**Background**

A chain of prosthetic clinics fits adults who have lost a hand below the elbow. It needs a myoelectric prosthetic right hand: five digits, one simple grip opened and closed by the wearer's muscle signals, and a wrist turned with the other hand. Many will be loan hands, worn by one person after another while their own hand is in repair. They get knocked and dropped, and the clinics' own workshops repair them. The clinic supplies the cosmetic glove, the battery and the skin electrodes.

**Goals**

- Pinch of 45 N between thumb and index fingertip.
- Hold a 2 kg object in the pinch without drawing current.
- Open to at least 85 mm between the fingertips.
- Fingers swing at 43 degrees a second inside the glove.
- With no power, a helper can force the closed hand open with at most 100 N at the fingertips, without damage.
- The wrist turns at least 150 degrees each way, keeps its angle with 2 kg at the fingertips, and survives a twist of 5 N m.
- Motors and electronics can be exchanged without destroying any part.

**Constraints**

- Volume: 600 a year.
- Mass: 280 g without glove and battery.
- Length from the rear of the wrist to the fingertips, hand open: at most 185 mm. Width across the digits: at most 75 mm.
- The wrist fits a 45 mm lamination seat in the socket.
- Supply: a 7.4 V lithium pack in the socket, through a two-pole lead. Mean power while moving: at most 7.4 W.
- Two electrodes, through a four-pole lead: 5 V, ground and two analogue signals.
- Use from -10 to 50 °C, worn all day under the glove. No hard or sharp edge may cut the glove where the digits grip.

## Design

**What a 45 N pinch asks at the knuckle**

On an adult hand the index fingertip lies 86 mm from the knuckle, and the pinch has a lever of at most 64 mm about the thumb's pivot. Thumb and fingers are to close together. With the linkage below, the closed thumb turns 1.59 degrees for each degree of the fingers. The knuckle therefore needs 45 × 0.086 + 45 × 0.064 × 1.59 = 8.4 N m. Holding 2 kg between two faces takes a friction of 19.6 / (2 × 45) = 0.22, which a soft glove should give.

**One motor, lying across the palm**

The brief asks for one grip. A motor in each digit would add four more gearboxes and locks for movements that nobody asks for, so one 22 mm coreless motor of 46 g drives everything. Index and middle finger are one fork on the knuckle, a steel link swings the thumb against them, and the ring and little fingers are dragged along.

The drive is 42.6 mm long. Laid along the forearm it needs a bevel pair, and at the same 55:12 ratio that puts the next shaft about 24 mm further forward. The open hand would grow from 166 to about 190 mm, over the limit. Across the palm, the drive stays inside the width that the fingers take anyway.

**A ratio with little room**

At 8200 rpm, 43 degrees a second allows at most 49,200 / 43 = 1144:1. At 2 A the motor gives 14 mN m. If 63 to 64 percent of that gets through, the pinch needs at least 945:1. Two planetary stages of 6:1, a 55:12 pair and a 60:10 sector make 990:1. That gives about 8.8 N m, and 50 degrees a second without load.

The planetary stages are our own. They, their gaps and the wall behind them take 9.8 mm between lock and motor, where a bought two-stage gearhead of this diameter takes about 25 mm and would push the motor's end out past the little finger. The last mesh is the hardest worked: 6.35 mm wide, in case-hardened 16MnCr5, at an estimated 1450 MPa of tooth pressure at stall.

**Holding without current, yielding to force**

A self-locking worm would hold the grip, but its efficiency stays below one half. At this ratio that leaves under 0.014 × 990 / 2 = 6.9 N m, too little for the pinch. A roller lock between gearbox and output pinion holds just as well and costs little torque. Six 3 mm rollers wedge at 6.5 degrees, so it holds from a friction of tan 3.25° = 0.057. To free a full grip, the motor may take 2.5 A for the first 0.1 s.

A lock alone would trap a hand and break teeth in a fall, so a slip clutch sits in the gear wheel behind it. A disc spring presses two 30 degree cones with 560 N. At a friction of 0.08 they hold 2 × 0.08 × 560 / sin 30° × 0.0108 = 1.9 N m, and the nut is set against a gauge to 2 N m. The stall asks 8.8 / 6 = 1.5 N m. The clutch gives at about 12.6 N m at the knuckle, tooth friction included.

**Digits and the plates that carry them**

The digits are 3.42 mm blades of 6061-T6 under clear silicone sleeves, so no metal edge meets the glove at the fingertips. If 150 N pulls on the index fingertip alone, its first bend sees about 95 MPa. The thumb leans 2.5 degrees so that its core meets the index finger's core; the middle finger leans 7 degrees to steady the object.

Two 2.66 mm side plates hold the shafts. One is flat. The other has an arm cranked inward to the thumb's pivot, and every grip spreads that arm from the knuckle. The fork between them has a 10 mm round, and the bends are 8 mm in radius, three times the thickness, as hard plate needs.

**Outer fingers on strips**

Ring and little finger only support an object, so each hangs on a 1.21 mm strip of hardened 420 stainless. The strips take an estimated 9 and 5 N m, about 115 N on the ring fingertip and 75 N on the little one. A harder blow there bends a strip before the clutch slips. That stays open: a strip is cheap to replace, and a stiffer frame would add mass, so the clinics must say whether they will replace bent strips or want thicker ones.

**A wrist that slips first**

Two kilograms in the closed fingertips, 46 mm off the wrist axis, ask 0.9 N m. A disc spring presses two greased laminate linings with 680 N: 680 × 0.1 × (13 + 19.4) mm = 2.2 N m. The nut stops on a shoulder, so nobody has to judge the preload. A 3 mm pin in an arc groove ends the turn at 169 degrees each way, which protects the wires. If all 5 N m reach that pin, 309 N press on about 3 × 1 mm beside the pin's chamfer, or 103 MPa, where 6061-T6 yields at about 240.

**Wires and electronics**

A round board fills the collar, with its sockets toward the rear. The motor's and the limit switch's four wires pass through the 10 mm bore of the wrist, and a cord knotted round them and the board keeps their twist off the plug. Closing ends when the current reaches 2 A. Opening ends at the switch, 4 degrees before a hard stop. The switch is normally open, so a broken wire can't keep the hand shut.

**Making 600 a year**

Plates, digits and strips are laser-cut, so a changed outline needs no tool; the bores of plates and digits are reamed in jigs. A form cutter rounds the edges of middle, ring and little finger, and a grinding belt the strips' palm edges, all while the blanks are flat. Most wrist parts, the shafts and the bushes are turned. The gears are hobbed, except the planets' ring gear, which is broached. Only the motor cap and the sleeves, thin hollow shapes in plastic and silicone, get moulds. Motor, switch, disc springs, rollers, dowel pins, connectors and screws are bought.

**Building it and opening it again**

The wrist is stacked on its base first. The cranked plate follows with the drive already on it, then the digits, the countershaft and the flat plate. The outer fingers slide on from the side, and collar, board and rear cover close the hand. The cord is drawn doubled through the board's two holes before the board goes in, because nobody can reach behind it later.

For a new motor, the cap peels off its dab of silicone, the wires are unsoldered and four screws free the drive. Its lid unscrews, and the stages lift out to bare the motor's screws. The board comes out behind the rear cover once its cord is untied, so the socket must leave that way open.

**Verdicts**

- Pinch 45 N: not shown. The sum gives about 47 N closed and more when open, but a drive efficiency below 61 percent would miss, and the glove's resistance isn't counted. Both are to be tested; a shortfall needs a higher ratio or more current at the stall.
- 2 kg without current: to be tested, for friction in the glove and in the lock.
- Opening 85 mm: met, 98 mm at the switch.
- 43 degrees a second in the glove: to be tested; 50 without load.
- Forced opening under 100 N: when thumb and fingers are spread, met on paper from closed, with about 70 N, but not surely at full opening, with about 90 N. Missed if only the fingers are pulled: index and middle fingertip then take about 150 N, and the little finger's strip bends at 75 N. Clutch friction may drift, and a rise from 0.08 to 0.1 turns the 90 N into about 112 N. A weaker clutch would slip before the stall, so a guarded lever, worked through the glove, must unload it until 3 N m opens the fingers, since the outer strip takes only an estimated 5, and must stay set when let go; its room, hand force and mass have to be worked out. The model that follows doesn't have this lever yet, and no wearer may get a hand before it is in.
- Wrist: met on paper, with 169 degrees each way against the 150 asked, about 2.2 N m of friction against the 0.9 needed, and a stop that takes 5 N m.
- Exchange of motor and electronics: met. A cable tie would have to be cut to free the board, so a knotted cord that can be untied holds the wires. A new motor comes with its sun gear already glued on.
- Mass 280 g: missed. I estimate about 320 g, even with windows and bays cut into the heavier parts. The steel gears, lock and clutch are the price of a grip that holds and yields. I see no cheap way to save 40 g: will the clinics take 320 g, plus what the clutch's lever adds?
- Length and width: met, 166 mm of at most 185 and 65 mm of at most 75.
- 45 mm seat, supply and electrode leads: met, with a 45 mm collar and leads of two and four wires.
- 7.4 W: met at the motor's rated load, about 6 V × 1 A = 6 W and 0.15 W for the electronics; the moment of stall and the lock's release draw more, so the mean over whole strokes is to be measured.
- -10 to 50 °C: to be tested, above all the lock's oil in the cold.
- Knocks and drops: open. The clutch caps the load on the gears, but the outer fingers' strips bend first; drop tests must follow once their thickness is settled.
- Volume 600: met, with few dedicated tools.
- No hard edge at the grip: met at the fingertips, and along thumb and index finger. The other three fingers are bare for the first 24 to 31 mm from the knuckle, so the glove's wear on thick objects is to be tested. Square edges could cut it there. The fingers' are therefore rounded to 1.5 mm, which leaves a flat of 3.42 - 2 × 1.5 = 0.4 mm between the rounds, and the strips' palm edges to 0.5 mm. Only the middle finger's edge toward the index finger stays square for its first 19 mm, because the sector lies flush against it and a round would bare the steel's corner. A file takes off its sharpness there, by 0.3 mm.

Two more weak spots remain. The lock holds only above a friction of 0.057 and frees a full grip only up to about 0.105, so it must run in plain oil. Oiled steel can come near 0.1, so the wearer's other hand must be able to set the clutch's lever and then pull open a grip that the motor can't free. And the motor stalls just 0.3 degrees before the closing stop, so without the glove about 1 mm of wear on the soft tips would let the stop take the pinch. Before release the link's heel, which makes that stop, must be cut back; how far has to be worked out.

design.py (build123d, millimetres) builds the pieces and their assembly, and ends with product, the parts list, where each made piece names the folder of its shop programs. Its other words: bodies: what moves as one, the first standing still; joins: how the copies of a body hold; joints: a tree, each at 0 in the pose drawn; holds_by: the pair that keeps a setting, or hand, or load; lifted: off the floor for this move; flexible: thin and springy; stops: copies that meet at the end of a range; loops: pins that close a linkage; couples: gears, screws, belts and cables; followers: pushed along until they touch; cables: drawn only; order: each copy with the way it comes from, and how far; show: about six seconds of the product at work; stands: false if it is held, hung or bolted down; mounted: what a wall, door or bench holds; set: formed after fitting; along: threaded on before the wire is fixed; planet: wheels on a carrier; part_of: the larger machine; in_place: wound, tied or threaded where it sits; yearly: how many are made in a year; spec: the ratings, loads, sizes and flows of such a product; drives: what moves each axis; tools: tool points with their payload. Part 1 of 3:

FILE: design.py
"""Myoelectric right hand with one motor, five digits and a friction wrist.

x runs along the forearm from the rear cover, y toward the back of the hand, z toward the little finger.
Levels named _X count from the rear cover, levels named _Z from the wrist axis.
The cosmetic glove, the battery and the electrodes are the prosthetist's fittings and are left out.
A roller lock keeps the grip without current. A slip clutch between the lock and the fingers lets the hand be forced open, and caps a fall's load.
"""
from collections import namedtuple
from math import acos, asin, atan2, cos, degrees, dist, hypot, pi, radians, sin, tan

from build123d import *


Turned = namedtuple("Turned", "outer inner edge far_edge start", defaults=((), 0.2, 0, 0))  # steps (diameter, up to z); chamfers
Teeth = namedtuple("Teeth", "module count shift")
Socket = namedtuple("Socket", "ways at angle")
Sleeve = namedtuple("Sleeve", "core mouth")  # its mouth lies so far from the pivot, along X
Bend = namedtuple("Bend", "start angle")  # across a digit, so far from its pivot along X; a positive angle turns it toward +Z
Rivet = namedtuple("Rivet", "d hole head high grip")  # as set, with both heads flat
Disc = namedtuple("Disc", "outside bore thickness fitted")  # a disc spring, and the height to which it is squeezed


def polar(radius, angle, centre=(0, 0)):
    return (centre[0] + radius * cos(radians(angle)), centre[1] + radius * sin(radians(angle)))


def turn(point, angle, centre=(0, 0)):
    return polar(hypot(*point[:2]), degrees(atan2(point[1], point[0])) + angle, centre)


def arc(radius, middle, half):
    return tuple(polar(radius, middle + side * half) for side in (-1, 0, 1))


def heading(start, end):
    return degrees(atan2(end[1] - start[1], end[0] - start[0]))


def included(a, b, opposite):
    """The angle between the sides a and b of a triangle."""
    return degrees(acos((a * a + b * b - opposite * opposite) / (2 * a * b)))


def tip_d(teeth):
    return teeth.module * (teeth.count + 2 + 2 * teeth.shift)


def centres(a, b):
    return a.module * (a.count + b.count) / 2


# ---- Stock and fits
PLATE_T, CORE_T, STRIP_T, COVER_T, KEY_T, SECTOR_T = 2.66, 3.42, 1.21, 0.91, 1.21, 6.35
RUN, PRESS, END_PLAY, SIDE_PLAY, GLUE_GAP = 0.03, 0.03, 0.1, 0.15, 0.02
BUSH_RUN, RING_PRESS = 0.05, 0.05  # a bush closes by 0.02 when it is pressed in; the steel rings stay tight in the warm aluminium can
M1_6, M2, M3, M2_CLEAR, M3_CLEAR = 1.6, 2, 3, 2.4, 3.4
FLANGE_SINK, M2_SINK, M3_SINK, SOCKET_SINK = 4, 4.6, 6.3, 6.9
DOWEL_D, DOWEL_L, PLANET_PIN_L, DOWEL_HOLE, DOWEL_SLIP = 2, 6, 4, 1.98, 2.02
BITE = 0.1  # how far a disc spring is drawn into each face that it presses
AXIS_Z = 28.5

# ---- Wrist; the collar fits a 45 mm lamination seat
# The nut stops on a shoulder and squeezes a disc spring by 0.75 to 680 N; 0.2 of wear costs 13% of that. The two greased linings
# give 2.2 N m of friction, near three times what 2 kg at the fingertips ask, and stay shut under 14 N m of bending.
COLLAR_D, COLLAR_BORE, COLLAR_TOP_X = 45, 43, 21.4
RIB_BORE, RIB_TOP_X = 33, 12  # a rib, milled down to four lugs for the board
BAY_W, RIB_BAY_R, RIB_BAY_HALF, SKIRT_BAY_R, SKIRT_BAY_HALF = 6.35, 18, 27, 17.1, 24  # bays between the screws save weight
COLLAR_SCREW_X, COLLAR_SCREW_ANGLES = 15.2, (60, 150, 240, 330)
COVER_D, COVER_SCREW_R, COVER_SCREW_ANGLES = 44.6, 18.5, (15, 105, 195, 285)
GROMMET_AT, GROMMET_HOLE, GROMMET_X = polar(10.5, 200), 7, 2.4
WIRE_D, FINE_WIRE_D, FINE_PITCH, BATTERY_UP, ELECTRODE_UP = 1.1, 0.75, 0.78, -0.75, 0.5  # the leads as they lie in the grommet
RING_D, RING_TOP_X = 47.5, 24
RING_X, WEB_X, WEB_TOP_X, RECESS_X = 12.6, 18.4, 19.9, 22.2
SKIRT_BORE, WEB_BORE, WELL_D, WASHER_SEAT, WASHER_BORE = 36, 20, 30, 41, 37
DISC_D, DISC_X, BASE_TOP_X = 42.6, 22.4, 24.4
SPIGOT_D, SPIGOT_THREAD, SPIGOT_PITCH, SPIGOT_X, SPIGOT_BORE, SPIGOT_FLAT = 16, 14, 0.75, 10.5, 10, 7.2
RELIEF_D, RELIEF_W = 12.9, 1.1
FRICTION_D, LINING_T, NUT_D, NUT_T = 32, 1, 23, 4
WRIST_SPRING = Disc(31.5, 16.3, 0.8, 1.1)  # DIN 2093 C 31.5, 1.85 high when free
NUT_HOLE, NUT_HOLE_R, NUT_HOLE_DEPTH = 2, 9.3, 2.5  # for a pin spanner
NUT_RECESS_D, NUT_RECESS, SPIGOT_LEAD = 16.2, 0.6, 0.3  # the spigot runs on into the nut, and so centres the spring while it is still free
STOP_R, STOP_WAY, STOP_D, STOP_L, STOP_HOLE, TRACK_W, TRACK_HALF = 16.2, 270, 3, 6, 2.98, 4, 167.5  # a pin in an arc groove
KEY_X, SEAT_X, SKIRT_BAY_X = WEB_X - LINING_T - KEY_T, DISC_X - LINING_T, WEB_X - 0.3
FLAT_X, SPIGOT_MOUTH = KEY_X + KEY_T + 0.3, 12
WRIST_SPRING_X = KEY_X - WRIST_SPRING.fitted
SHOULDER_X = WRIST_SPRING_X - NUT_RECESS
RELIEF_X, NUT_X = SHOULDER_X - RELIEF_W, WRIST_SPRING_X - NUT_T
WRIST_RANGE = TRACK_HALF + degrees((TRACK_W - STOP_D) / 2 / STOP_R)

# ---- Control board; its parts and sockets face the rear cover, and the hand's wires come through its middle
BOARD_D, BOARD_T, BOARD_TURN, BOARD_HOLE, LEAD_HOLE = 42.4, 1, 120, 2.2, 8
STANDOFF_L, STANDOFF_AF, STANDOFF_STUD, STANDOFF_DEPTH = 7, 3.5, 4, 4.5  # hexagon standoffs hold the board and take the cover's screws
BOARD_X = COVER_T + STANDOFF_L + BOARD_T
TIE_AT, TIE_SPAN, TIE_W, TIE_T, TIE_HOLE = (-12.1, -3.2), 6.6, 1.6, 0.8, 2.2  # two turns of cord keep the wrist's twist off the drive plug
SOCKET_PITCH, SOCKET_BACK, SOCKET_MOUTH, SOCKET_H, SOCKET_WALL = 1.2, 2, -2.5, 1.45, 0.5  # Molex Pico-EZmate 78171
SOCKETS = {"Battery": Socket(2, (16.6, 4), 0), "Drive": Socket(4, (-6.5, -14.6), 180), "Electrode": Socket(5, (-15, 4.6), 180)}
LEAD_ENDS = {"Battery": Socket(2, (-58, -3), 0), "Electrode": Socket(4, (-54.5, -50.5), 52)}
LEAD_END_L, LEAD_END_H, LEAD_END_PITCH = 7, 4.5, 2

# ---- Gearing: 6 x 6 x 55/12 x 60/10 = 990 to 1, and about 65% of the motor's torque reaches the knuckle
# A 45 N pinch asks 8.3 N m there; 8200 rpm under no load swing the fingers at 50 degrees a second, 43 in a glove.
# The stall's 8.8 N m press the last mesh with 1450 MPa; the clutch caps it at 1730.
SUN, PLANET, ANNULUS = Teeth(0.3, 12, 0.3), Teeth(0.3, 24, -0.3), Teeth(0.3, 60, -0.3)
PINION, WHEEL = Teeth(0.5, 12, 0.3), Teeth(0.5, 55, -0.3)
COUNTER, SECTOR = Teeth(0.7, 10, 0.35), Teeth(0.7, 60, -0.35)
PRESSURE_ANGLE, BACKLASH = 20, 0.03
ORBIT_R, PLANETS = centres(SUN, PLANET), 3
STAGE_RATIO = 1 + ANNULUS.count / SUN.count

# ---- Axes across the palm
MOTOR, COUNTER_WAY, KNUCKLE_WAY = (40.6, 1), -2, 49
COUNTERSHAFT = polar(centres(PINION, WHEEL), COUNTER_WAY, MOTOR)
KNUCKLE = polar(centres(COUNTER, SECTOR), KNUCKLE_WAY, COUNTERSHAFT)
THUMB = (71.2, -22.2)
FINGER_CRANK, THUMB_CRANK = (13.2, -9.2), (-11.3, 4.2)
LINK_TOP, LINK_FOOT = turn(FINGER_CRANK, 0, KNUCKLE), turn(THUMB_CRANK, 0, THUMB)
LINK_L, LINK_WAY = dist(LINK_FOOT, LINK_TOP), heading(LINK_FOOT, LINK_TOP)
# Thumb and index finger meet core behind core: their soft tips touch at -6.5 degrees, and the motor stalls on them at PINCHED.
# At CLOSED_STOP the link's heel lands on the thumb's bush, with the sector still in full mesh, 13 degrees before its last tooth lets go.
# At OPEN the switch trips, with 98 mm between the tips; at OPEN_STOP the link meets the floor of the hub's slot.
CLOSED_STOP, PINCHED, OPEN, OPEN_STOP = -7.5, -7.2, 28, 32

# ---- Levels across the palm, each the face toward the index side
INDEX_EAR_Z, MOTOR_FACE_Z = -21.2, 10.2
INDEX_PLATE_Z, MOTOR_PLATE_Z = INDEX_EAR_Z - PLATE_T, MOTOR_FACE_Z - PLATE_T
HUB_Z, MIDDLE_Z, RING_FINGER_Z, LITTLE_Z = -16.2, -0.4, 15.8, 30
INDEX_Z, SECTOR_Z, RIM_Z, MIDDLE_TOP_Z = HUB_Z - CORE_T, MIDDLE_Z - PLATE_T, MIDDLE_Z - SECTOR_T, MIDDLE_Z + CORE_T
THUMB_Z, LINK_Z, PAD_Z = -17.4, -12.6, -6.6
KNUCKLE_BUSH_Z = INDEX_Z - 0.3  # the bush stands proud and takes the end thrust

# ---- Base ears and side plates
PALM_HALF = 15.5
INDEX_EAR_T, INDEX_EAR_X, EAR_FOOT_T, EAR_FOOT_X, EAR_FLARE_D, EAR_FLARE_X = 3.4, 39.3, 7.2, 27.7, 53, 32
EAR_NOTCH_W, EAR_NOTCH_X = 10, 36.6  # clears the pinion
POST_T, POST_IN, POST_OUT, POST_X = 4, 7.7, 14.5, 30.4
STEP_IN, STEP_X, FOOT_X = 5.4, 28.6, BASE_TOP_X + 0.2  # each post has a step for a dowel, and the motor plate's foot stands clear
INDEX_SCREWS, MOTOR_SCREWS = [(35.8, y) for y in (-11.5, 11.5)], [(27.5, y) for y in (-11, 11)]
INDEX_DOWEL = (34.7, MOTOR[1])  # this dowel and the knuckle axle locate the index plate
MOTOR_DOWELS, DOWEL_SLOT = [(26.7, y) for y in (-7.4, 7.4)], 0.4  # the second lies in a slot that is so much longer than wide
AXLE_D, AXLE_END_D, THUMB_PILOT_D, JOURNAL_D, PIN_D, BUSH_D = 6, 3.5, 4, 3.5, 4.5, 7.5
NECK_D, NECK_L, THUMB_PILOT_L = AXLE_D + 0.06, 2.5, 0.9  # both domed pins are knurled under the head and pressed into the index plate
COUNTER_BUSH_D, PINION_BUSH_D, PINION_END_D, PLATE_BUSH_L = 5, 4, 2, 2.8
SPACER_D, SPACER_SEAT, OUTER_PLAY = 6, 5.5, 0.4  # the spacer bushes both outer fingers
# Outlines are belts drawn anticlockwise round circles (x, y, radius); a negative radius is a hollow.
INDEX_PLATE = [(34, 1.3 - PALM_HALF, 1.3), (59, -4 - PALM_HALF, -4), (*THUMB, 5.6), (82, 1, -12), (*KNUCKLE, 6.3),
               (60.5, 22.6, -6), (55.5, 1, 16), (46, 4 + PALM_HALF, -4), (34, PALM_HALF - 1.3, 1.3)]
ARM_WAY, ARM_START, ARM_BEND, ARM_R = -47, 42.8, 55, 8  # the cranked thumb arm: u along it, v across; hard plate needs wide bends
ARM_ROOT_V, ARM_PAD_V, PAD_R = (26, 42.1), (30.4, 42.1), 5.2
FORK_R = 10  # every grip spreads the knuckle arm and the thumb arm
FORK_RUN = radians(ARM_BEND) * (ARM_R + PLATE_T / 2)  # the round between them runs on through the first bend
FORK = (ARM_START + FORK_RUN, ARM_ROOT_V[1] + FORK_R)
ARM_SLOPE = (MOTOR_PLATE_Z - PAD_Z - (2 * ARM_R + PLATE_T) * (1 - cos(radians(ARM_BEND)))) / sin(radians(ARM_BEND))
PAD_START = ARM_START + (2 * ARM_R + PLATE_T) * sin(radians(ARM_BEND)) + ARM_SLOPE * cos(radians(ARM_BEND))
PAD = [(PAD_START, ARM_PAD_V[0], 0), (*turn(THUMB, -ARM_WAY), PAD_R), (PAD_START, ARM_PAD_V[1], 0)]
WIRE_NOTCH_Y, WIRE_NOTCH_W, WIRE_NOTCH_DEPTH = -3, 4.4, 2
MOTOR_PLATE = [(FOOT_X + 1, 1 - PALM_HALF, 1), *[(*turn(p, ARM_WAY), 0) for p in zip((ARM_START, PAD_START), ARM_ROOT_V)],
               (*turn(FORK, ARM_WAY), -FORK_R), (*KNUCKLE, 5.8), (48, 30 + PALM_HALF, -30),
               (FOOT_X + 1, PALM_HALF - 1, 1), (FOOT_X, WIRE_NOTCH_Y + WIRE_NOTCH_W / 2, 0),
               *[(FOOT_X + WIRE_NOTCH_DEPTH - 1, WIRE_NOTCH_Y + side * (WIRE_NOTCH_W / 2 - 1), -1) for side in (1, -1)],
               (FOOT_X, WIRE_NOTCH_Y - WIRE_NOTCH_W / 2, 0)]

# ---- Drive unit
CAN_D, CAN_SEAT_D, CAN_Z, FLANGE_D, FLANGE_T, BOSS_D, BOSS_Z = 23.5, 24, -17.1, 35, 2.4, 24.6, 15.7
FLANGE_FLAT, FLANGE_HEEL, HEEL_R = 14.5, 10.1, 3.6
FLANGE_SCREWS = [(x, side * y) for x, y in ((12.4, 8.4), (-7.5, 12.2)) for side in (1, -1)]
CAP_D, CAP_H, CAP_TOP_T, CAP_R, CAP_DRAFT, CAP_NOTCH_W, CAP_NOTCH_R = 25.6, 9.8, 1.4, 1.6, 1, 2.8, 9.8
CAP_BORE = 22.15  # room for a dab of silicone on the motor
MOTOR_D, MOTOR_L, MOTOR_BOSS_D, MOTOR_SHAFT_D, MOTOR_SCREW_R, TERMINAL_R = 22, 24.2, 7, 2, 6, 8  # 2224 frame
MOTOR_TAP_DEPTH, MOTOR_FLAT, MOTOR_FLAT_L = 3.7, 0.8, 2.5  # the motor is ordered with a short shaft and a flat
SUN_SETBACK = 0.5  # the shaft's end stands out of its sun and stops the next one; the floating carrier's spline can't reach the teeth
LID_T, LID_BUSH_D, CAM_T, CARRIER_T, PLANET_T, WALL_T = 2.5, 6, 3, 1.7, 2.2, 1.5
# With the lid unscrewed, the lock and both stages lift out through the lock ring and bare the motor's screws.
LID_THREAD, LID_PITCH, LID_THREAD_L, CAN_THREAD_L, LID_HOLE, LID_HOLE_R, LID_HOLE_DEPTH = 22, 0.5, 2, 2.7, 2, 8, 1.2
ANNULUS_D, ANNULUS_BORE, LOCK_D, LOCK_BORE, CARRIER_D = 20.5, 17.4, 21.4, 18.6, 15.5
CARRIER_PILOT, SUN_PILOT = 3, 1.6  # drilled for the broach
# The lock and the planets run in a film of plain ISO VG 32 oil with no EP additives. Each ramp is an arc off the axis, so that the wedge keeps its
# angle as the roller moves in with load and wear: it holds from a friction of 0.057. The lugs overhang the rollers and push them off the ring;
# so 2.5 A let a full grip go against a sliding friction of 0.105. A flatter wedge would ask more than the motor gives.
ROLLER_D, ROLLER_ANGLE, WEDGE_ANGLE, CAM_VALLEY, CAM_SQUARE = 3, 27, 6.5, 5.5, 3  # two-way roller lock
# A roller has 0.75 to go to its lug, enough for 0.08 of wear, and the lug frees it by 0.6 before it meets the cam.
LUG_W, LUG_IN, LUG_PLAY, LUG_GAP, LUG_OVERHANG, LUG_HEAD, SLOT_FLOOR, LOCK_CORNER_R = 2, 4.8, 1.05, 0.75, 35, 5.2, 3.8, 1.3
SPRING_D, SPRING_WIRE, SPRING_FREE = 2.8, 0.25, 7.5  # 0.8 N; each fills its pocket, and a roller nests in each end
CAM_Z = CAN_Z + LID_T + END_PLAY
STAGE_H = CARRIER_T + PLANET_T + 2 * END_PLAY
CARRIER_ZS = [CAM_Z + CAM_T + END_PLAY + stage * STAGE_H for stage in (0, 1)]
ANNULUS_Z, WALL_Z = CARRIER_ZS[0] + CARRIER_T, CARRIER_ZS[1] + STAGE_H
MOTOR_Z = WALL_Z + WALL_T
ROLLER_R = (LOCK_BORE - ROLLER_D) / 2
RAMP_R, RAMP_OFFSET = ROLLER_R * cos(radians(WEDGE_ANGLE)) - ROLLER_D / 2, ROLLER_R * sin(radians(WEDGE_ANGLE))
RAMP_CENTRE = polar(RAMP_OFFSET, ROLLER_ANGLE + WEDGE_ANGLE - 90)
SPRING_R, SPRING_L = CAM_VALLEY + SPRING_D / 2 + END_PLAY, 2 * ROLLER_R * sin(radians(60 - ROLLER_ANGLE)) - ROLLER_D
PINION_Z, PINION_T, WHEEL_Z, WHEEL_T, COUNTER_T, COUNTER_D = -21, 3.7, -20.95, 2.5, 7, 5.7
COUNTER_Z = RIM_Z - (COUNTER_T - SECTOR_T) / 2

# ---- Slip clutch in the gear wheel; its levels count from the wheel's outer face
# The wheel is a ring, which a disc spring clamps between two ground cones: the hub's flange and a keyed disc. The cones double the spring's force.
# They are greased like the gears and run in; then the nut is set against a torque gauge to slip at 2 N m, and thread-locked.
# Half of the spring's travel gives 560 N: 1.9 N m at a friction of 0.08, 2.4 at 0.1. Three quarters still give 2 N m at 0.06.
# The stall asks 1.5 N m; 150 N on the index and middle fingertips, or 70 N that spread fingers and thumb, open the hand.
CLUTCH_SPRING = Disc(20, 8.2, 0.8, 1.1)  # 1.4 high when free
CONE_D, CONE_ANGLE, CONE_LAND = 22.4, 30, 0.2  # at the wheel's faces; from the axis; what is left of each sharp edge
CLUTCH_FLANGE_T, CLUTCH_DISC_Z, CLUTCH_DISC_T, CLUTCH_AF, CLUTCH_KEY_TOP, CLUTCH_L, KEY_PLAY = 1.1, 1.4, 0.9, 7.05, 3.1, 8, 0.15
CLUTCH_THREAD, CLUTCH_PITCH, CLUTCH_THREAD_Z = 7, 0.5, 5.1
CLUTCH_NUT_D, CLUTCH_NUT_T, CLUTCH_NUT_AF, CLUTCH_NUT_BORE, CLUTCH_NUT_SKIRT = 9.5, 4.7, 8, 7.2, 2.1
CLUTCH_SQUARE, SQUARE_D = 4, 5.2  # the hub sits on a square with its corners turned off
CLUTCH_WINDOW_D, CLUTCH_WINDOWS = 3.5, [polar(7, 30 + 60 * k) for k in range(6)]  # lightening holes in the flange and the disc
CLUTCH_KEY_Z, CLUTCH_NUT_Z = CLUTCH_DISC_Z - 2 * END_PLAY, CLUTCH_DISC_Z + CLUTCH_DISC_T + CLUTCH_SPRING.fitted


def on_cone(z):
    """The (radius, z) of the clutch's cones at a level."""
    return (CONE_D / 2 - min(z, WHEEL_T - z) * tan(radians(CONE_ANGLE)), z)


WHEEL_CONES = [on_cone(z) for z in (0, (WHEEL_T - CONE_LAND) / 2, (WHEEL_T + CONE_LAND) / 2, WHEEL_T)]
HUB_CONE = [(on_cone(CONE_LAND)[0], 0), on_cone(CONE_LAND), on_cone(CLUTCH_FLANGE_T)]
DISC_TOP = CLUTCH_DISC_Z + CLUTCH_DISC_T
DISC_CONE = [on_cone(CLUTCH_DISC_Z), on_cone(DISC_TOP - END_PLAY), (on_cone(DISC_TOP - END_PLAY)[0], DISC_TOP)]

# ---- Digits, from their pivots
FINGER_ROOT = [(0, 0, 6.3), (1.5, -7.3, 3), (15.5, -9.5, 5)]
FINGER_END = [(26, -22, -10), (38.6, -16.4, -3), (59.3, -37, -3), (69.2, -51.3, 2.5), (66.5, -31.6, 3), (43.3, -4.4, 3)]
# The thumb leans into the plane of the index finger and pinches against it; the middle finger leans in beside them and steadies what they hold.
BENDS, BEND_R, BEND_GAIN = {"Middle": Bend(29.5, -7), "Thumb": Bend(5.5, -2.5)}, 10, 1.1
# Middle, ring and little finger are bare near the knuckle, so their edges are rounded for the glove.
EDGE_R, SQUARE_ROOT = 1.5, 19  # so far along X the middle finger's lower edge stays square but for a filed 0.3, flush with the sector
INDEX_CORE, MIDDLE_CORE = FINGER_ROOT + FINGER_END, FINGER_ROOT + [(x - BEND_GAIN, y, r) for x, y, r in FINGER_END]
RING_CORE = [(0, 0, 5.5), (-1, -5.5, 2), (16, -10, 2), (21.3, -13, -3), (25.5, -41.3, -30), (54.2, -31, -3), (64.2, -45, 2.5), (58.8, -25, 3),
             (37.8, -6.2, 3)]
LITTLE_CORE = [(0, 0, 4.8), (-1, -4, 2), (15, -3.2, 6), (21, -14.3, -6), (32, -19.2, -10), (46.7, -21, -3), (58.8, -31.8, 2.5), (50.3, -12.8, 3),
               (31, -15.2, 15), (7, -4.5, 10)]
THUMB_CORE = [(*THUMB_CRANK, 4.8), (0, -4.2, 6), (32.6, -31.4, 3), (54.4, -33, 2.5), (36, -15.8, -10), (42, 3.4, -30), (0, 0, 5.8)]
SLEEVE_EDGE, SLEEVE_SIDE, SLEEVE_R, SLEEVE_GRIP, THUMB_WAY = 1.5, 2.4, 2.5, 0.2, -57
THUMB_BLADE, THUMB_HOLE = [(*turn(c, -THUMB_WAY), c[2]) for c in THUMB_CORE], turn(THUMB_CRANK, -THUMB_WAY)  # with X along the thumb's root
SLEEVES = {"Index": Sleeve(INDEX_CORE, 8), "Middle": Sleeve(MIDDLE_CORE, 30), "Ring": Sleeve(RING_CORE, 31), "Little": Sleeve(LITTLE_CORE, 24.3),
           "Thumb": Sleeve(THUMB_BLADE, 6)}
# The thumb's sleeve rises in a hood over the head of the thumb pin. Rows: level, radius about the pivot, and the circle that it runs out to.
HOOD = [(-0.8, 8.8, (21, 1.3, 3.5)), (-4, 8.8, (14.5, 0.6, 3.7)), (-7.2, 8.1, (8, 0.2, 4)), (-9.6, 6.2, (4, 0, 3.8)), (-11.1, 2.8, (1.2, 0, 2))]
HOOD_ROOM = [(0.4, 7.6, (14, 0.2, 3)), (-4, 7.6, (11, 0.2, 3)), (-6.8, 7, (6.5, 0.1, 3.2)), (-8.9, 5.1, (3, 0, 3.2)), (-10, 2.4, (1, 0, 1.8))]
HOOD_MOUTH = [(0, 10), (0, -7), (-4, -8), (-4, -12), (-20, -12), (-20, 10)]  # (x, z); its sides stop short of the index plate
THUMB_NOTCH_R, HUB_WINDOW, BLISTER_D, BLISTER_H, BLISTER_WALL = 9.5, 3, 5.7, 2.45, 1.2
HUB = [(0, 0, 6.3), (2, -5.5, 3), (*FINGER_CRANK, 4.6), (10, 0.8, 3.5)]
HUB_SLOT_R, HUB_SLOT = 14, ((4.3, -21.6), (17.5, -17.4))  # its floor is the opening stop
SECTOR_BACK, SECTOR_FRONT = -45, 15  # ends of the teeth, from the line to the countershaft
SECTOR_WAY, RIM_R, RIM_FILLET = KNUCKLE_WAY + 180, 18.1, 0.76  # inside its toothed rim it is milled down to a web
SECTOR_WINDOW_D, SECTOR_WINDOW_AT = 8, polar(12, -12)  # a lightening hole
HUB_CORE_D, HUB_CORE_AT = 6, (8.4, -0.1)  # a lightening hole
LINK_EYE_R, LINK_WAIST, LINK_BOW, THUMB_BUSH_D = 4.4, 7, 2, 8.8
LINK_WINDOW = [(8, 0, 2.5), (12.5, 0, 2.5)]  # a lightening slot
# The link's heel takes 880 N when the clutch slips, and its hollow seat presses the brass with 270 MPa
SEAT_R, SEAT_WAY, TOE_R, TOE_WAY, TOE_OUT, HEEL_BLEND_AT, HEEL_BLEND_R = 4.6, 60, 1.2, 32, 5.85, 21, 8
# Two strips drag the outer fingers along. A full grip asks 3.5 N m of all fingers together, and spreading the hand open 5.5. The inner strip and
# its rivets take 9 N m, 115 N on the ring fingertip, and the outer one 5 N m, 75 N on the little one; a harder blow on these alone bends them.
STRIP_WAY, STRIP_V, STRIP_R, STRIP_LOBE_R = -12.5, (-3.8, 5.3), 1.9, 3.5  # u along the strips, v across
RING_RIVETS, LITTLE_RIVETS = [(12, 0), (24.4, 0)], [(9.8, 2), (20.4, 2)]
RING_RIVET, LITTLE_RIVET = Rivet(2.5, 2.6, 3.8, 0.8, CORE_T + 2 * STRIP_T), Rivet(2, 2.1, 3.5, 0.7, CORE_T + STRIP_T)
INNER_STRIP = dict(web=6.9, low=-8, height=RING_FINGER_Z - MIDDLE_TOP_Z, ends=(24.4, 23.8), holes=([turn(FINGER_CRANK, -STRIP_WAY)], RING_RIVETS),
                   hole_d=(M3_CLEAR, RING_RIVET.hole))
OUTER_STRIP = dict(web=4.9, low=STRIP_V[0], height=LITTLE_Z - RING_FINGER_Z - CORE_T, ends=(23.8, 19.8), holes=(RING_RIVETS, LITTLE_RIVETS),
                   hole_d=(RING_RIVET.hole, LITTLE_RIVET.hole))
DOME_D, DOME_H, DOME_RIM, STUD_L, HEX_AF, HEX_T, AXLE_COLLAR_D, TAP_DEPTH = 10.5, 3, 0.6, 6, 7, 4, 8.5, 7.5
RUN_OUT_L, RUN_OUT_BORE = 1, 3.2  # the outer axle is counterbored over the plain root of its stud, so that it seats on the motor plate

# ---- Limit switch, D2F frame with a hinge lever; the trip is set on the finished hand by bending the lever, which lies open from the back
SWITCH_AT, SWITCH_WAY, SWITCH_L, SWITCH_T, SWITCH_H, SWITCH_PITCH, SWITCH_FOOT = (60.7, 12.3), -49, 12.8, 5.8, 6.5, 6.5, 1.5
SWITCH_PINS, PLUNGER_AT, PLUNGER_W = 5.08, 3, 1.2
LEVER_AT, LEVER_L, LEVER_W, LEVER_T, LEVER_FREE, LEVER_HOME = (-5.2, 5.2), 12.8, 2.8, 0.3, 17, 3.5  # it trips at 6.7 degrees
SWITCH_SCREWS = [polar(side * SWITCH_PITCH / 2, SWITCH_WAY, SWITCH_AT) for side in (-1, 1)]
# The flank of the cam's nose trips the lever, 34 degrees before its crest; a dowel in the middle finger clocks the cam.
SWITCH_CAM_WAY, CAM_DOWEL = 193.5 - OPEN, polar(5.6, 144)
CAM_BASE = (0, 0, 5.5)
SWITCH_CAM = [CAM_BASE, (6.7, 0, 2), CAM_BASE, (*CAM_DOWEL, 2.2)]

# ---- Turned sections
COLLAR = Turned([(COLLAR_D, COLLAR_TOP_X)], [(COLLAR_BORE, BOARD_X), (RIB_BORE, RIB_TOP_X), (COLLAR_BORE, COLLAR_TOP_X)], 0.3, 0.3, COVER_T)
WRIST_RING = Turned([(COLLAR_BORE - 2 * RUN, COLLAR_TOP_X), (RING_D, RING_TOP_X)],
                    [(SKIRT_BORE, WEB_X), (WEB_BORE, WEB_TOP_X), (WELL_D, SEAT_X), (WASHER_SEAT, RECESS_X), (DISC_D + 0.4, RING_TOP_X)],
                    0.3, 0.3, RING_X)
SPIGOT_TIP = [(SPIGOT_THREAD / 2 - 0.5, SPIGOT_X), (SPIGOT_THREAD / 2, SPIGOT_X + 0.5)]
BASE_OUTSIDE = [(SPIGOT_D / 2 - SPIGOT_LEAD, SHOULDER_X), (SPIGOT_D / 2, SHOULDER_X + SPIGOT_LEAD),
                (SPIGOT_D / 2, DISC_X), (DISC_D / 2, DISC_X), (DISC_D / 2, BASE_TOP_X + 0.2),
                (RING_D / 2, BASE_TOP_X + 0.2), (EAR_FLARE_D / 2, EAR_FLARE_X), (EAR_FLARE_D / 2, INDEX_EAR_X)]
BASE_SECTION = [(SPIGOT_BORE / 2 + 0.5, SPIGOT_X), *SPIGOT_TIP, (SPIGOT_THREAD / 2, RELIEF_X), (RELIEF_D / 2, RELIEF_X), (RELIEF_D / 2, SHOULDER_X),
                *BASE_OUTSIDE, (SPIGOT_BORE / 2, INDEX_EAR_X), (SPIGOT_BORE / 2, SPIGOT_X + 0.5)]
FRICTION_WASHER = Turned([(WASHER_SEAT - 0.3, LINING_T)], [(WASHER_BORE, LINING_T)], 0)
WRIST_BUSH_L = LINING_T + WEB_TOP_X - WEB_X
WRIST_BUSH = Turned([(FRICTION_D, LINING_T), (WEB_BORE - 0.06, WRIST_BUSH_L)], [(SPIGOT_D + 0.1, WRIST_BUSH_L)])
WRIST_NUT = Turned([(NUT_D, NUT_T)], [(SPIGOT_THREAD, NUT_T - NUT_RECESS), (NUT_RECESS_D, NUT_T)])
HOUSING = Turned([(CAN_D, MOTOR_PLATE_Z), (CAN_SEAT_D - RUN, MOTOR_FACE_Z), (FLANGE_D, MOTOR_FACE_Z + FLANGE_T), (BOSS_D, BOSS_Z)],
                 [(LID_THREAD, CAN_Z + CAN_THREAD_L), (LOCK_D, ANNULUS_Z), (ANNULUS_D, WALL_Z), (MOTOR_BOSS_D, MOTOR_Z), (MOTOR_D + 0.1, BOSS_Z)],
                 0.2, 0.15, CAN_Z)
ANNULUS_BLANK = Turned([(ANNULUS_D + RING_PRESS, WALL_Z - ANNULUS_Z)], [(ANNULUS_BORE, WALL_Z - ANNULUS_Z)], 0.3)
LOCK_RING_L = ANNULUS_Z - CAN_Z - LID_THREAD_L
LOCK_RING = Turned([(LOCK_D + RING_PRESS, LOCK_RING_L)], [(LOCK_BORE, LOCK_RING_L)], 0.3, 0.1)
LID = Turned([(LID_THREAD, LID_THREAD_L), (LOCK_BORE - RUN, LID_T)], [(LID_BUSH_D, LID_T)], 0.1)
LID_BUSH = Turned([(LID_BUSH_D + PRESS, LID_T)], [(PIN_D, LID_T)])
PLANET_BLANK = Turned([(tip_d(PLANET), PLANET_T)], [(DOWEL_D + RUN, PLANET_T)], 0.1)
MOTOR_SUN_L = MOTOR_FLAT_L - SUN_SETBACK
MOTOR_SUN = Turned([(tip_d(SUN), MOTOR_SUN_L)], [(SUN_PILOT, MOTOR_SUN_L)], 0.1)
CARRIER_SUN = Turned([(tip_d(SUN), PLANET_T + END_PLAY + CARRIER_T)], (), 0.1)
CARRIER = Turned([(CARRIER_D, CARRIER_T)], [(CARRIER_PILOT, CARRIER_T)])
DRIVER_BLANK = Turned([(LOCK_BORE - 0.3, CARRIER_T + CAM_T)], [(3, CARRIER_T + CAM_T)])
PINION_BLANK = Turned([(PINION_END_D - BUSH_RUN, PINION_Z), (tip_d(PINION), PINION_Z + PINION_T), (PIN_D - BUSH_RUN, CAM_Z + CAM_T)], (), 0.2, 0.2,
                      INDEX_PLATE_Z + 0.2)
CLUTCH_STEM = Turned([(CLUTCH_SPRING.bore - 0.1, CLUTCH_KEY_TOP), (CLUTCH_THREAD, CLUTCH_L)], [(CLUTCH_SQUARE, CLUTCH_L)])
CLUTCH_NUT = Turned([(CLUTCH_NUT_D, CLUTCH_NUT_T)], [(CLUTCH_NUT_BORE, CLUTCH_NUT_SKIRT), (CLUTCH_THREAD, CLUTCH_NUT_T)])
SQUARE_TOP_Z = WHEEL_Z + CLUTCH_L + END_PLAY
COUNTER_BLANK = Turned([(JOURNAL_D - BUSH_RUN, WHEEL_Z), (SQUARE_D - BUSH_RUN, SQUARE_TOP_Z), (COUNTER_D, COUNTER_Z),
                        (tip_d(COUNTER), COUNTER_Z + COUNTER_T), (COUNTER_D, MOTOR_FACE_Z - PLATE_BUSH_L - 0.2),
                        (JOURNAL_D - BUSH_RUN, MOTOR_FACE_Z - 0.3)], (), 0.3, 0.3, INDEX_PLATE_Z)
COUNTER_BUSH = Turned([(COUNTER_BUSH_D + PRESS, PLATE_BUSH_L)], [(JOURNAL_D, PLATE_BUSH_L)])
PINION_BUSH = Turned([(PINION_BUSH_D + PRESS, PLATE_T)], [(PINION_END_D, PLATE_T)])
KNUCKLE_BUSH_L = MOTOR_PLATE_Z - SIDE_PLAY - KNUCKLE_BUSH_Z
KNUCKLE_BUSH = Turned([(BUSH_D + PRESS, KNUCKLE_BUSH_L)], [(AXLE_D, KNUCKLE_BUSH_L)], 0.3)
THRUST_T = KNUCKLE_BUSH_Z - SIDE_PLAY - INDEX_EAR_Z
THRUST_WASHER = Turned([(12, THRUST_T)], [(AXLE_D + 0.1, THRUST_T)])
THUMB_BUSH_L = PAD_Z - INDEX_EAR_Z - 2 * SIDE_PLAY
THUMB_BUSH = Turned([(THUMB_BUSH_D, PAD_Z - SIDE_PLAY - THUMB_Z - CORE_T), (BUSH_D + PRESS, THUMB_BUSH_L)], [(AXLE_D, THUMB_BUSH_L)], 0.3)
LINK_SLEEVE_L = MIDDLE_TOP_Z - INDEX_Z  # it carries the screw's pull past the link
LINK_SLEEVE = Turned([(PIN_D - RUN, LINK_SLEEVE_L)], [(3.1, LINK_SLEEVE_L)])
STUD_H = LINK_Z + PLATE_T + SIDE_PLAY - THUMB_Z - CORE_T
LINK_STUD = Turned([(7.5, STUD_H - PLATE_T - 2 * SIDE_PLAY), (PIN_D - RUN, STUD_H)], [(3.1, STUD_H)])
SPACER_L = LITTLE_Z + CORE_T - RING_FINGER_Z
FINGER_SPACER = Turned([(SPACER_SEAT + PRESS, CORE_T), (SPACER_D, SPACER_L - CORE_T), (SPACER_SEAT + PRESS, SPACER_L)], [(PIN_D, SPACER_L)])
KNUCKLE_AXLE = Turned([(NECK_D, NECK_L), (AXLE_D - BUSH_RUN, MOTOR_PLATE_Z - INDEX_PLATE_Z), (AXLE_END_D - RUN, MOTOR_FACE_Z - 0.4 - INDEX_PLATE_Z),
                       (M3, MOTOR_FACE_Z + STUD_L - INDEX_PLATE_Z)])  # its shoulder bears on 14 mm2
THUMB_PIN = Turned([(NECK_D, NECK_L), (AXLE_D - BUSH_RUN, PAD_Z - INDEX_PLATE_Z),
                    (THUMB_PILOT_D - 0.08, PAD_Z + THUMB_PILOT_L - INDEX_PLATE_Z)], (), 0.15)
OUTER_AXLE = Turned([(AXLE_COLLAR_D, RING_FINGER_Z - OUTER_PLAY - MOTOR_FACE_Z),
                     (PIN_D - BUSH_RUN, LITTLE_Z + CORE_T + OUTER_PLAY - MOTOR_FACE_Z)], (), 0.2, 0.2)


# ---- Sketches
def belt(circles):
    """The lines and arcs of a belt round circles: (start, end) or (start, middle, end)."""
    ways = []
    for (x0, y0, r0), (x1, y1, r1) in zip(circles, [*circles[1:], circles[0]]):
        ways.append(degrees(atan2(y1 - y0, x1 - x0) - asin((r1 - r0) / hypot(x1 - x0, y1 - y0))))
    runs = []
    for k, (x, y, r) in enumerate(circles):
        before, after, (nx, ny, nr) = ways[k - 1], ways[k], circles[(k + 1) % len(circles)]
        sweep = (after - before) % 360 if r > 0 else -((before - after) % 360)
        if r:
            runs.append(tuple(polar(r, before + sweep * part - 90, (x, y)) for part in (0, 0.5, 1)))
        runs.append((polar(r, after - 90, (x, y)), polar(nr, after - 90, (nx, ny))))
    return runs


def sketch(runs):
    with BuildSketch() as shape:
        make_face([Edge.make_line(*run) if len(run) == 2 else Edge.make_three_point_arc(*run) for run in runs])
    return shape.sketch


def outline(circles, grown=0):
    return sketch(belt([(x, y, r + grown) for x, y, r in circles]))


def polygon(points):
    return sketch(list(zip(points, [*points[1:], points[0]])))


def skin(steps, part, outward):
    """The (radius, z) corners of a turned outside or bore, chamfered wherever they stand proud."""
    points, z = [], part.start
    for k, (d, end) in enumerate(steps):
        for at, other, way in ((z, k - 1, 1), (end, k + 1, -1)):
            free = not 0 <= other < len(steps)
            rise = 9 if free else outward * (d - steps[other][0]) / 2
            edge = (part.far_edge if way > 0 else part.edge) if rise > 0.45 else 0
            points += [(d / 2 - outward * edge, at), (d / 2, at + way * edge)][::way] if edge else [(d / 2, at)]
        z = end
    return points


def section(part):
    """Half the section of a turned piece, ready to revolve about Z."""
    inside = skin(part.inner, part, -1) if part.inner else [(0, part.start), (0, part.outer[-1][1])]
    return Plane.XZ * polygon(skin(part.outer, part, 1) + inside[::-1])


def flank(teeth, radius, play):
    """Half the angle that a tooth fills at a radius."""
    alpha, pitch = radians(PRESSURE_ANGLE), teeth.module * teeth.count / 2
    roll = acos(min(1, pitch * cos(alpha) / radius))
    thickness = teeth.module * (pi / 2 + 2 * teeth.shift * tan(alpha)) - play
    return degrees(thickness / 2 / pitch + tan(alpha) - alpha - tan(roll) + roll)


def gear_runs(teeth, root=None, tip=None, play=BACKLASH):
    """Involute teeth, with the middle of one on +X."""
    tip = tip or tip_d(teeth) / 2
    root = root or tip - 2.25 * teeth.module
    low = max(root, teeth.module * teeth.count / 2 * cos(radians(PRESSURE_ANGLE)))
    pitch, runs = 360 / teeth.count, []
    for k in range(teeth.count):
        def at(radius, side, step=0):
            return polar(radius, (k + step) * pitch + side * flank(teeth, radius, play))
        rise = (low, (low + tip) / 2, tip)
        runs += [(at(root, -1), at(low, -1))] * (low > root)
        runs += [tuple(at(r, -1) for r in rise), (at(tip, -1), at(tip, 1)), tuple(at(r, 1) for r in rise[::-1])]
        runs += [(at(low, 1), at(root, 1))] * (low > root) + [(at(root, 1), at(root, -1, 1))]
    return runs


def annulus_runs():
    return gear_runs(ANNULUS, ANNULUS_BORE / 2, tip_d(ANNULUS) / 2 + 0.25 * ANNULUS.module, -BACKLASH)


def spline_runs():
    """The hole in the carrier that takes the sun's teeth."""
    return gear_runs(SUN, tip_d(SUN) / 2 - 2.25 * SUN.module + RUN / 2, tip_d(SUN) / 2 + RUN, BACKLASH - RUN)


def shaft_hole():
    """The D that takes the motor's shaft."""
    radius, flat = (MOTOR_SHAFT_D + GLUE_GAP) / 2, MOTOR_FLAT + GLUE_GAP / 2
    ends = [polar(radius, side * degrees(acos(flat / radius))) for side in (1, -1)]
    return [(ends[0], (-radius, 0), ends[1]), (ends[1], ends[0])]


def gaps(teeth):
    """What the hob takes away."""
    with BuildSketch() as shape:
        Circle(tip_d(teeth) / 2 + 1)
        add(sketch(gear_runs(teeth, tip_d(teeth) / 2 - 2.25 * teeth.module, tip_d(teeth) / 2 + 0.02)), mode=Mode.SUBTRACT)
    return shape.sketch


# ---- Features, added to the piece in hand
UP = (Align.CENTER, Align.CENTER, Align.MIN)


def layer(shape, z0, z1, mode=Mode.ADD):
    extrude(Pos(0, 0, z0) * shape, amount=z1 - z0, dir=(0, 0, 1), mode=mode)


def holes(points, d, z0=-60, z1=60):
    with Locations(*[(x, y, z0) for x, y in points]):
        Cylinder(d / 2, z1 - z0, align=UP, mode=Mode.SUBTRACT)


def sinks(points, d, z, way=1):
    """90 degree countersinks in the face at z, which looks along way."""
    with Locations(*[Location((x, y, z), (90 + 90 * way, 0, 0)) for x, y in points]):
        Cone(d / 2, 0, d / 2, align=UP, mode=Mode.SUBTRACT)


def cross_holes(places, d, depth):
    """Holes square to Z: each place is the mouth and the direction in which it looks."""
    with Locations(*[Plane(mouth, z_dir=-Vector(*polar(1, way))) for mouth, way in places]):
        Cylinder(d / 2, depth, align=UP, mode=Mode.SUBTRACT)


def grooves(arcs, width, z0, z1):
    with BuildSketch(Plane.XY.offset(z0)) as slots:
        for points in arcs:
            SlotArc(Edge.make_three_point_arc(*points), width)
    extrude(slots.sketch, amount=z1 - z0, dir=(0, 0, 1), mode=Mode.SUBTRACT)


def tapped(d, pitch, z, way, depth):
    """A blind thread on the axis, from the face at z that looks along way, with its tap drill's run-out."""
    core, floor = (d - pitch) / 2, depth + 3 * pitch
    points = [(0, 0), (d / 2, 0), (d / 2, depth), (core, depth), (core, floor), (0, floor + 0.6 * core)]
    revolve(Plane.XZ * polygon([(r, z - way * deep) for r, deep in points]), Axis.Z, mode=Mode.SUBTRACT)


def round_piece(part):
    with BuildPart() as piece:
        revolve(section(part), Axis.Z)
    return piece.part


def spur(blank, teeth, z0, z1):
    with BuildPart() as piece:
        revolve(section(blank), Axis.Z)
        layer(gaps(teeth), z0, z1, Mode.SUBTRACT)
    return piece.part


def square(across):
    return [polar(across / 2 ** 0.5, 45 + 90 * k) for k in range(4)]


def hexagon(across):
    return [polar(across / 3 ** 0.5, 60 * k) for k in range(6)]


def flats(corners, z0, z1):
    """Mills a round end down to a polygon."""
    with BuildSketch() as waste:
        Circle(8)
        Polygon(*corners, align=None, mode=Mode.SUBTRACT)
    layer(waste.sketch, z0, z1, Mode.SUBTRACT)


# ---- Wrist; these pieces have Z along the forearm and X toward the back of the hand
COLLAR_SCREWS = [((*polar(COLLAR_D / 2, a), COLLAR_SCREW_X), a) for a in COLLAR_SCREW_ANGLES]
COVER_SCREWS = [polar(COVER_SCREW_R, a) for a in COVER_SCREW_ANGLES]
BOARD_SCREWS = [polar(COVER_SCREW_R, -a - BOARD_TURN) for a in COVER_SCREW_ANGLES]
TIE_HOLES = [(TIE_AT[0] + side * TIE_SPAN / 2, TIE_AT[1]) for side in (-1, 1)]
NUT_HOLES = [polar(NUT_HOLE_R, a) for a in (0, 180)]
INDEX_EAR_HOLES = [((y, INDEX_EAR_Z, x), -90) for x, y in INDEX_SCREWS]
POST_HOLES = [((y, MOTOR_PLATE_Z, x), 90) for x, y in MOTOR_SCREWS]
INDEX_DOWEL_HOLE, POST_DOWEL_HOLES = ((INDEX_DOWEL[1], INDEX_EAR_Z, INDEX_DOWEL[0]), -90), [((y, MOTOR_PLATE_Z, x), 90) for x, y in MOTOR_DOWELS]
STOP_AT, STOP_TRACK = polar(STOP_R, STOP_WAY), arc(STOP_R, STOP_WAY, TRACK_HALF)
RIB_BAYS = [arc(RIB_BAY_R, a + 45, RIB_BAY_HALF) for a in COVER_SCREW_ANGLES]
SKIRT_BAYS = [arc(SKIRT_BAY_R, a + 45, SKIRT_BAY_HALF) for a in COLLAR_SCREW_ANGLES]

def make_collar():
    with BuildPart() as piece:
        revolve(section(COLLAR), Axis.Z)
        grooves(RIB_BAYS, BAY_W, BOARD_X, RIB_TOP_X)
        cross_holes(COLLAR_SCREWS, M3_CLEAR, 3)
        holes(COVER_SCREWS, M2, BOARD_X, RIB_TOP_X)
    return piece.part


def make_rear_cover():
    with BuildPart() as piece:
        Cylinder(COVER_D / 2, COVER_T, align=UP)
        holes(COVER_SCREWS, M2_CLEAR)
        holes([GROMMET_AT], GROMMET_HOLE)
    return piece.part


def make_wrist_ring():
    with BuildPart() as piece:
        revolve(section(WRIST_RING), Axis.Z)
        cross_holes(COLLAR_SCREWS, M3, 6)
        grooves([STOP_TRACK], TRACK_W, WEB_TOP_X, SEAT_X)
        grooves(SKIRT_BAYS, BAY_W, RING_X, SKIRT_BAY_X)
    return piece.part


def make_wrist_base():
    with BuildPart() as piece:
        revolve(Plane.XZ * polygon(BASE_SECTION), Axis.Z)
        with BuildPart(mode=Mode.INTERSECT):
            Cylinder(EAR_FLARE_D, BASE_TOP_X, align=UP)
            for depth, top in ((INDEX_EAR_T, INDEX_EAR_X), (EAR_FOOT_T, EAR_FOOT_X)):
                with Locations((0, INDEX_EAR_Z + depth / 2)):
                    Box(2 * PALM_HALF, depth, top, align=UP)
            for inside, top in ((POST_IN, POST_X), (STEP_IN, STEP_X)):
                with Locations(*[(side * (inside + POST_OUT) / 2, MOTOR_PLATE_Z - POST_T / 2) for side in (-1, 1)]):
                    Box(POST_OUT - inside, POST_T, top, align=UP)
        with Locations((MOTOR[1], INDEX_EAR_Z, EAR_NOTCH_X)):
            Box(EAR_NOTCH_W, 10, 10, align=UP, mode=Mode.SUBTRACT)
        with Locations(*[(side * (SPIGOT_FLAT + 1), 0) for side in (-1, 1)]):  # flats for the key washer
            Box(2, SPIGOT_D, FLAT_X, align=UP, mode=Mode.SUBTRACT)
        sinks([(0, 0)], SPIGOT_MOUTH, BASE_TOP_X)
        cross_holes(INDEX_EAR_HOLES, M3, INDEX_EAR_T)
        cross_holes(POST_HOLES, M3, POST_T)
        cross_holes([INDEX_DOWEL_HOLE], DOWEL_HOLE, INDEX_EAR_T)
        cross_holes(POST_DOWEL_HOLES, DOWEL_HOLE, POST_T)
        holes([STOP_AT], STOP_HOLE, DISC_X, EAR_FOOT_X)
    return piece.part


def make_friction_washer():
    return round_piece(FRICTION_WASHER)


def make_wrist_bush():
    return round_piece(WRIST_BUSH)


def make_key_washer():
    with BuildPart() as piece:
        with BuildSketch():
            Circle(FRICTION_D / 2)
            with BuildSketch(mode=Mode.SUBTRACT):
                Circle(SPIGOT_D / 2 + 0.15)
                Rectangle(2 * SPIGOT_FLAT + 0.25, FRICTION_D, mode=Mode.INTERSECT)
        extrude(amount=KEY_T)
    return piece.part


def make_wrist_nut():
    with BuildPart() as piece:
        revolve(section(WRIST_NUT), Axis.Z)
        holes(NUT_HOLES, NUT_HOLE, 0, NUT_HOLE_DEPTH)
    return piece.part


def make_control_board():
    with BuildPart() as piece:
        Cylinder(BOARD_D / 2, BOARD_T, align=UP)
        holes(BOARD_SCREWS, BOARD_HOLE)
        holes(TIE_HOLES, TIE_HOLE)
        holes([(0, 0)], LEAD_HOLE)
    return piece.part


# ---- Palm frame
FLANGE_TAPS = [turn(p, 0, MOTOR) for p in FLANGE_SCREWS]


def make_index_plate():
    with BuildPart() as piece:
        layer(outline(INDEX_PLATE), 0, PLATE_T)
        holes(INDEX_SCREWS, M3_CLEAR)
        holes([INDEX_DOWEL], DOWEL_SLIP)
        holes([KNUCKLE, THUMB], AXLE_D)
        holes([COUNTERSHAFT], COUNTER_BUSH_D)
        holes([MOTOR], PINION_BUSH_D)
    return piece.part


def bend_section(centre, start, end, radius, thickness):
    """The side of a bend: a ring sector between two directions."""
    inner, outer = ([polar(r, a, centre) for a in (start, (start + end) / 2, end)] for r in (radius, radius + thickness))
    return sketch([tuple(inner), (inner[2], outer[2]), tuple(outer[::-1]), (outer[0], inner[0])])


def fork_v(share):
    """The thumb arm's edge, at a share of the way through its first bend."""
    return FORK[1] - (FORK_R ** 2 - ((1 - share) * FORK_RUN) ** 2) ** 0.5


def make_motor_plate():
    arm, drop = Rot(0, 0, ARM_WAY), PAD_Z - MOTOR_PLATE_Z
    first, second = (ARM_START, -ARM_R), (PAD_START, drop + PLATE_T + ARM_R)
    slope_u, slope_z = polar(ARM_R, 90 - ARM_BEND, first)
    waste = polygon([(ARM_R - 1, 0), (ARM_R + PLATE_T + 1, 0), (ARM_R + PLATE_T + 1, FORK_R), (ARM_R - 1, FORK_R)])
    with BuildPart() as piece:
        layer(outline(MOTOR_PLATE), 0, PLATE_T)
        split(bisect_by=Plane(polar(ARM_START, ARM_WAY), z_dir=polar(1, ARM_WAY)), keep=Keep.BOTTOM)
        for centre, start, (back, front) in ((first, 90, (ARM_ROOT_V[0], fork_v(0))), (second, 270, ARM_PAD_V)):
            side = Plane.XZ.offset(-back) * bend_section(centre, start, start - ARM_BEND, ARM_R, PLATE_T)
            extrude(arm * side, amount=front - back, dir=polar(1, ARM_WAY + 90))
        loft([arm * Pos(ARM_START, fork_v(k / 10), -ARM_R) * Rot(0, ARM_BEND * k / 10 - 90, 0) * waste for k in range(11)], mode=Mode.SUBTRACT)
        slope = arm * Pos(slope_u, 0, slope_z) * Rot(0, ARM_BEND, 0)
        taper = polygon([(0, ARM_ROOT_V[0]), (ARM_SLOPE, ARM_PAD_V[0]), (ARM_SLOPE, ARM_PAD_V[1]), (0, ARM_ROOT_V[1])])
        extrude(slope * taper, amount=PLATE_T, dir=Plane(slope).z_dir)
        layer(arm * outline(PAD), drop, drop + PLATE_T)
        holes(MOTOR_SCREWS, M3_CLEAR)
        holes(MOTOR_DOWELS[:1], DOWEL_SLIP)
        with BuildSketch(), Locations(MOTOR_DOWELS[1]):
            SlotCenterToCenter(DOWEL_SLOT, DOWEL_SLIP, 90)
        extrude(amount=PLATE_T, mode=Mode.SUBTRACT)
        holes([THUMB], THUMB_PILOT_D)
        sinks([THUMB], M3_SINK, drop + PLATE_T)
        holes(FLANGE_TAPS, M2)
        holes(SWITCH_SCREWS, M1_6)
        holes([MOTOR], CAN_SEAT_D)
        holes([KNUCKLE], AXLE_END_D)
        holes([COUNTERSHAFT], COUNTER_BUSH_D)
    return piece.part


def make_counter_bush():
    return round_piece(COUNTER_BUSH)


def make_pinion_bush():
    return round_piece(PINION_BUSH)


def domed(shank):
    """The half section of a pin under a domed head."""
    sag, half = DOME_H - DOME_RIM, DOME_D / 2
    ball = (half ** 2 + sag ** 2) / (2 * sag)
    points = [(half, -DOME_RIM), (half, 0), *skin(shank.outer, shank, 1), (0, shank.outer[-1][1]), (0, -DOME_H)]
    dome = (points[-1], polar(ball, degrees(asin(half / ball)) / 2 - 90, (0, ball - DOME_H)), points[0])
    return Plane.XZ * sketch([*zip(points, points[1:]), dome])


def make_knuckle_axle():
    with BuildPart() as piece:
        revolve(domed(KNUCKLE_AXLE), Axis.Z)
    return piece.part


def make_thumb_pin():
    with BuildPart() as piece:
        revolve(domed(THUMB_PIN), Axis.Z)
        tapped(M3, 0.5, THUMB_PIN.outer[-1][1], 1, TAP_DEPTH)
    return piece.part


def make_outer_axle():
    with BuildPart() as piece:
        revolve(section(OUTER_AXLE), Axis.Z)
        flats(hexagon(HEX_AF), 0, HEX_T)
        tapped(M3, 0.5, 0, -1, TAP_DEPTH)
        holes([(0, 0)], RUN_OUT_BORE, 0, RUN_OUT_L)
        tapped(M3, 0.5, OUTER_AXLE.outer[-1][1], 1, TAP_DEPTH)
    return piece.part


def make_thrust_washer():
    return round_piece(THRUST_WASHER)


# ---- Drive unit
MOTOR_TAPS = [polar(MOTOR_SCREW_R, a) for a in (90, 270)]
PLANET_WAYS = [60 + 360 / PLANETS * k for k in range(PLANETS)]
PLANET_PINS = [polar(ORBIT_R, way) for way in PLANET_WAYS]
HEEL_Y = ((BOSS_D / 2 + 0.15 + HEEL_R) ** 2 - (FLANGE_HEEL + HEEL_R) ** 2) ** 0.5
FLANGE_FLATS = [(1 - FLANGE_HEEL, 1 - FLANGE_FLAT, 1), (FLANGE_D / 2, -FLANGE_FLAT, 0), (FLANGE_D / 2 + 0.5, 0, 0), (FLANGE_D / 2, FLANGE_FLAT, 0),
                (1 - FLANGE_HEEL, FLANGE_FLAT - 1, 1),
                (-FLANGE_HEEL - HEEL_R, HEEL_Y, -HEEL_R), (0, 0, BOSS_D / 2 + 0.1), (-FLANGE_HEEL - HEEL_R, -HEEL_Y, -HEEL_R)]


def make_drive_housing():
    with BuildPart() as piece:
        revolve(section(HOUSING), Axis.Z)
        layer(outline(FLANGE_FLATS), CAN_Z, BOSS_Z, Mode.INTERSECT)
        holes(FLANGE_SCREWS, M2_CLEAR, MOTOR_FACE_Z, MOTOR_FACE_Z + FLANGE_T)
        sinks(FLANGE_SCREWS, FLANGE_SINK + 2, MOTOR_FACE_Z + FLANGE_T + 1)  # they run out into the boss
        holes(MOTOR_TAPS, M2_CLEAR, WALL_Z, MOTOR_Z)
        sinks(MOTOR_TAPS, M2_SINK, WALL_Z, -1)
    return piece.part


def cap_room():
    """The inside of the cap, which is tacked on the motor's end."""
    with BuildPart() as room:
        lean = (CAP_H - CAP_TOP_T) * tan(radians(CAP_DRAFT / 2))
        Cone(CAP_BORE / 2 + lean, CAP_BORE / 2, CAP_H - CAP_TOP_T, align=UP)
        fillet(room.edges().sort_by(Axis.Z)[-1], 0.5)
    return room.part


def cap_notch():
    """It runs down to the rim, so that the cap goes on over the soldered wires."""
    with BuildPart() as notch:
        with BuildSketch():
            with Locations((-CAP_NOTCH_R - 3, 0)):
                RectangleRounded(6, CAP_NOTCH_W, 0.6)
        extrude(amount=CAP_H + 1, taper=-CAP_DRAFT)
    return notch.part


def make_motor_cap():
    with BuildPart() as piece:
        Cone(CAP_D / 2, CAP_D / 2 - CAP_H * tan(radians(CAP_DRAFT)), CAP_H, align=UP)
        fillet(piece.edges().sort_by(Axis.Z)[-1], CAP_R)
        add(cap_room(), mode=Mode.SUBTRACT)
        add(cap_notch(), mode=Mode.SUBTRACT)
    return piece.part


def make_ring_gear():
    with BuildPart() as piece:
        revolve(section(ANNULUS_BLANK), Axis.Z)
        layer(sketch(annulus_runs()), 0, WALL_Z - ANNULUS_Z, Mode.SUBTRACT)
    return piece.part


def make_planet():
    return spur(PLANET_BLANK, PLANET, 0, PLANET_T)


def make_motor_sun():
    with BuildPart() as piece:
        add(spur(MOTOR_SUN, SUN, 0, MOTOR_SUN.outer[0][1]))
        layer(sketch(shaft_hole()), 0, MOTOR_SUN.outer[0][1], Mode.SUBTRACT)
    return piece.part


def make_carrier_sun():
    return spur(CARRIER_SUN, SUN, 0, CARRIER_SUN.outer[0][1])


def make_planet_carrier():
    with BuildPart() as piece:
        revolve(section(CARRIER), Axis.Z)
        layer(sketch(spline_runs()), 0, CARRIER_T, Mode.SUBTRACT)
        holes(PLANET_PINS, DOWEL_HOLE)
    return piece.part


def lug_circles():
    """A stem along X, and a head whose two slanted faces meet the rollers."""
    way = ROLLER_ANGLE - degrees(LUG_GAP / ROLLER_R)
    face = polar(ROLLER_D / 2, way - 90 + LUG_OVERHANG, polar(ROLLER_R, way))

    def on_face(y):
        return (face[0] + (y - face[1]) / tan(radians(way + LUG_OVERHANG)), y)
    throat = (on_face(LUG_W / 2)[0] - LOCK_CORNER_R * tan(radians(way + LUG_OVERHANG) / 2), LUG_W / 2 + LOCK_CORNER_R, -LOCK_CORNER_R)
    side = [(LOCK_BORE / 2, LUG_HEAD / 2, 0), (*on_face(LUG_HEAD / 2), 0), throat, (LUG_IN, LUG_W / 2, 0)]
    return [(x, -y, r) for x, y, r in side[::-1]] + side


LUGS = [[(*turn(c, 120 * k), c[2]) for c in lug_circles()] for k in range(3)]
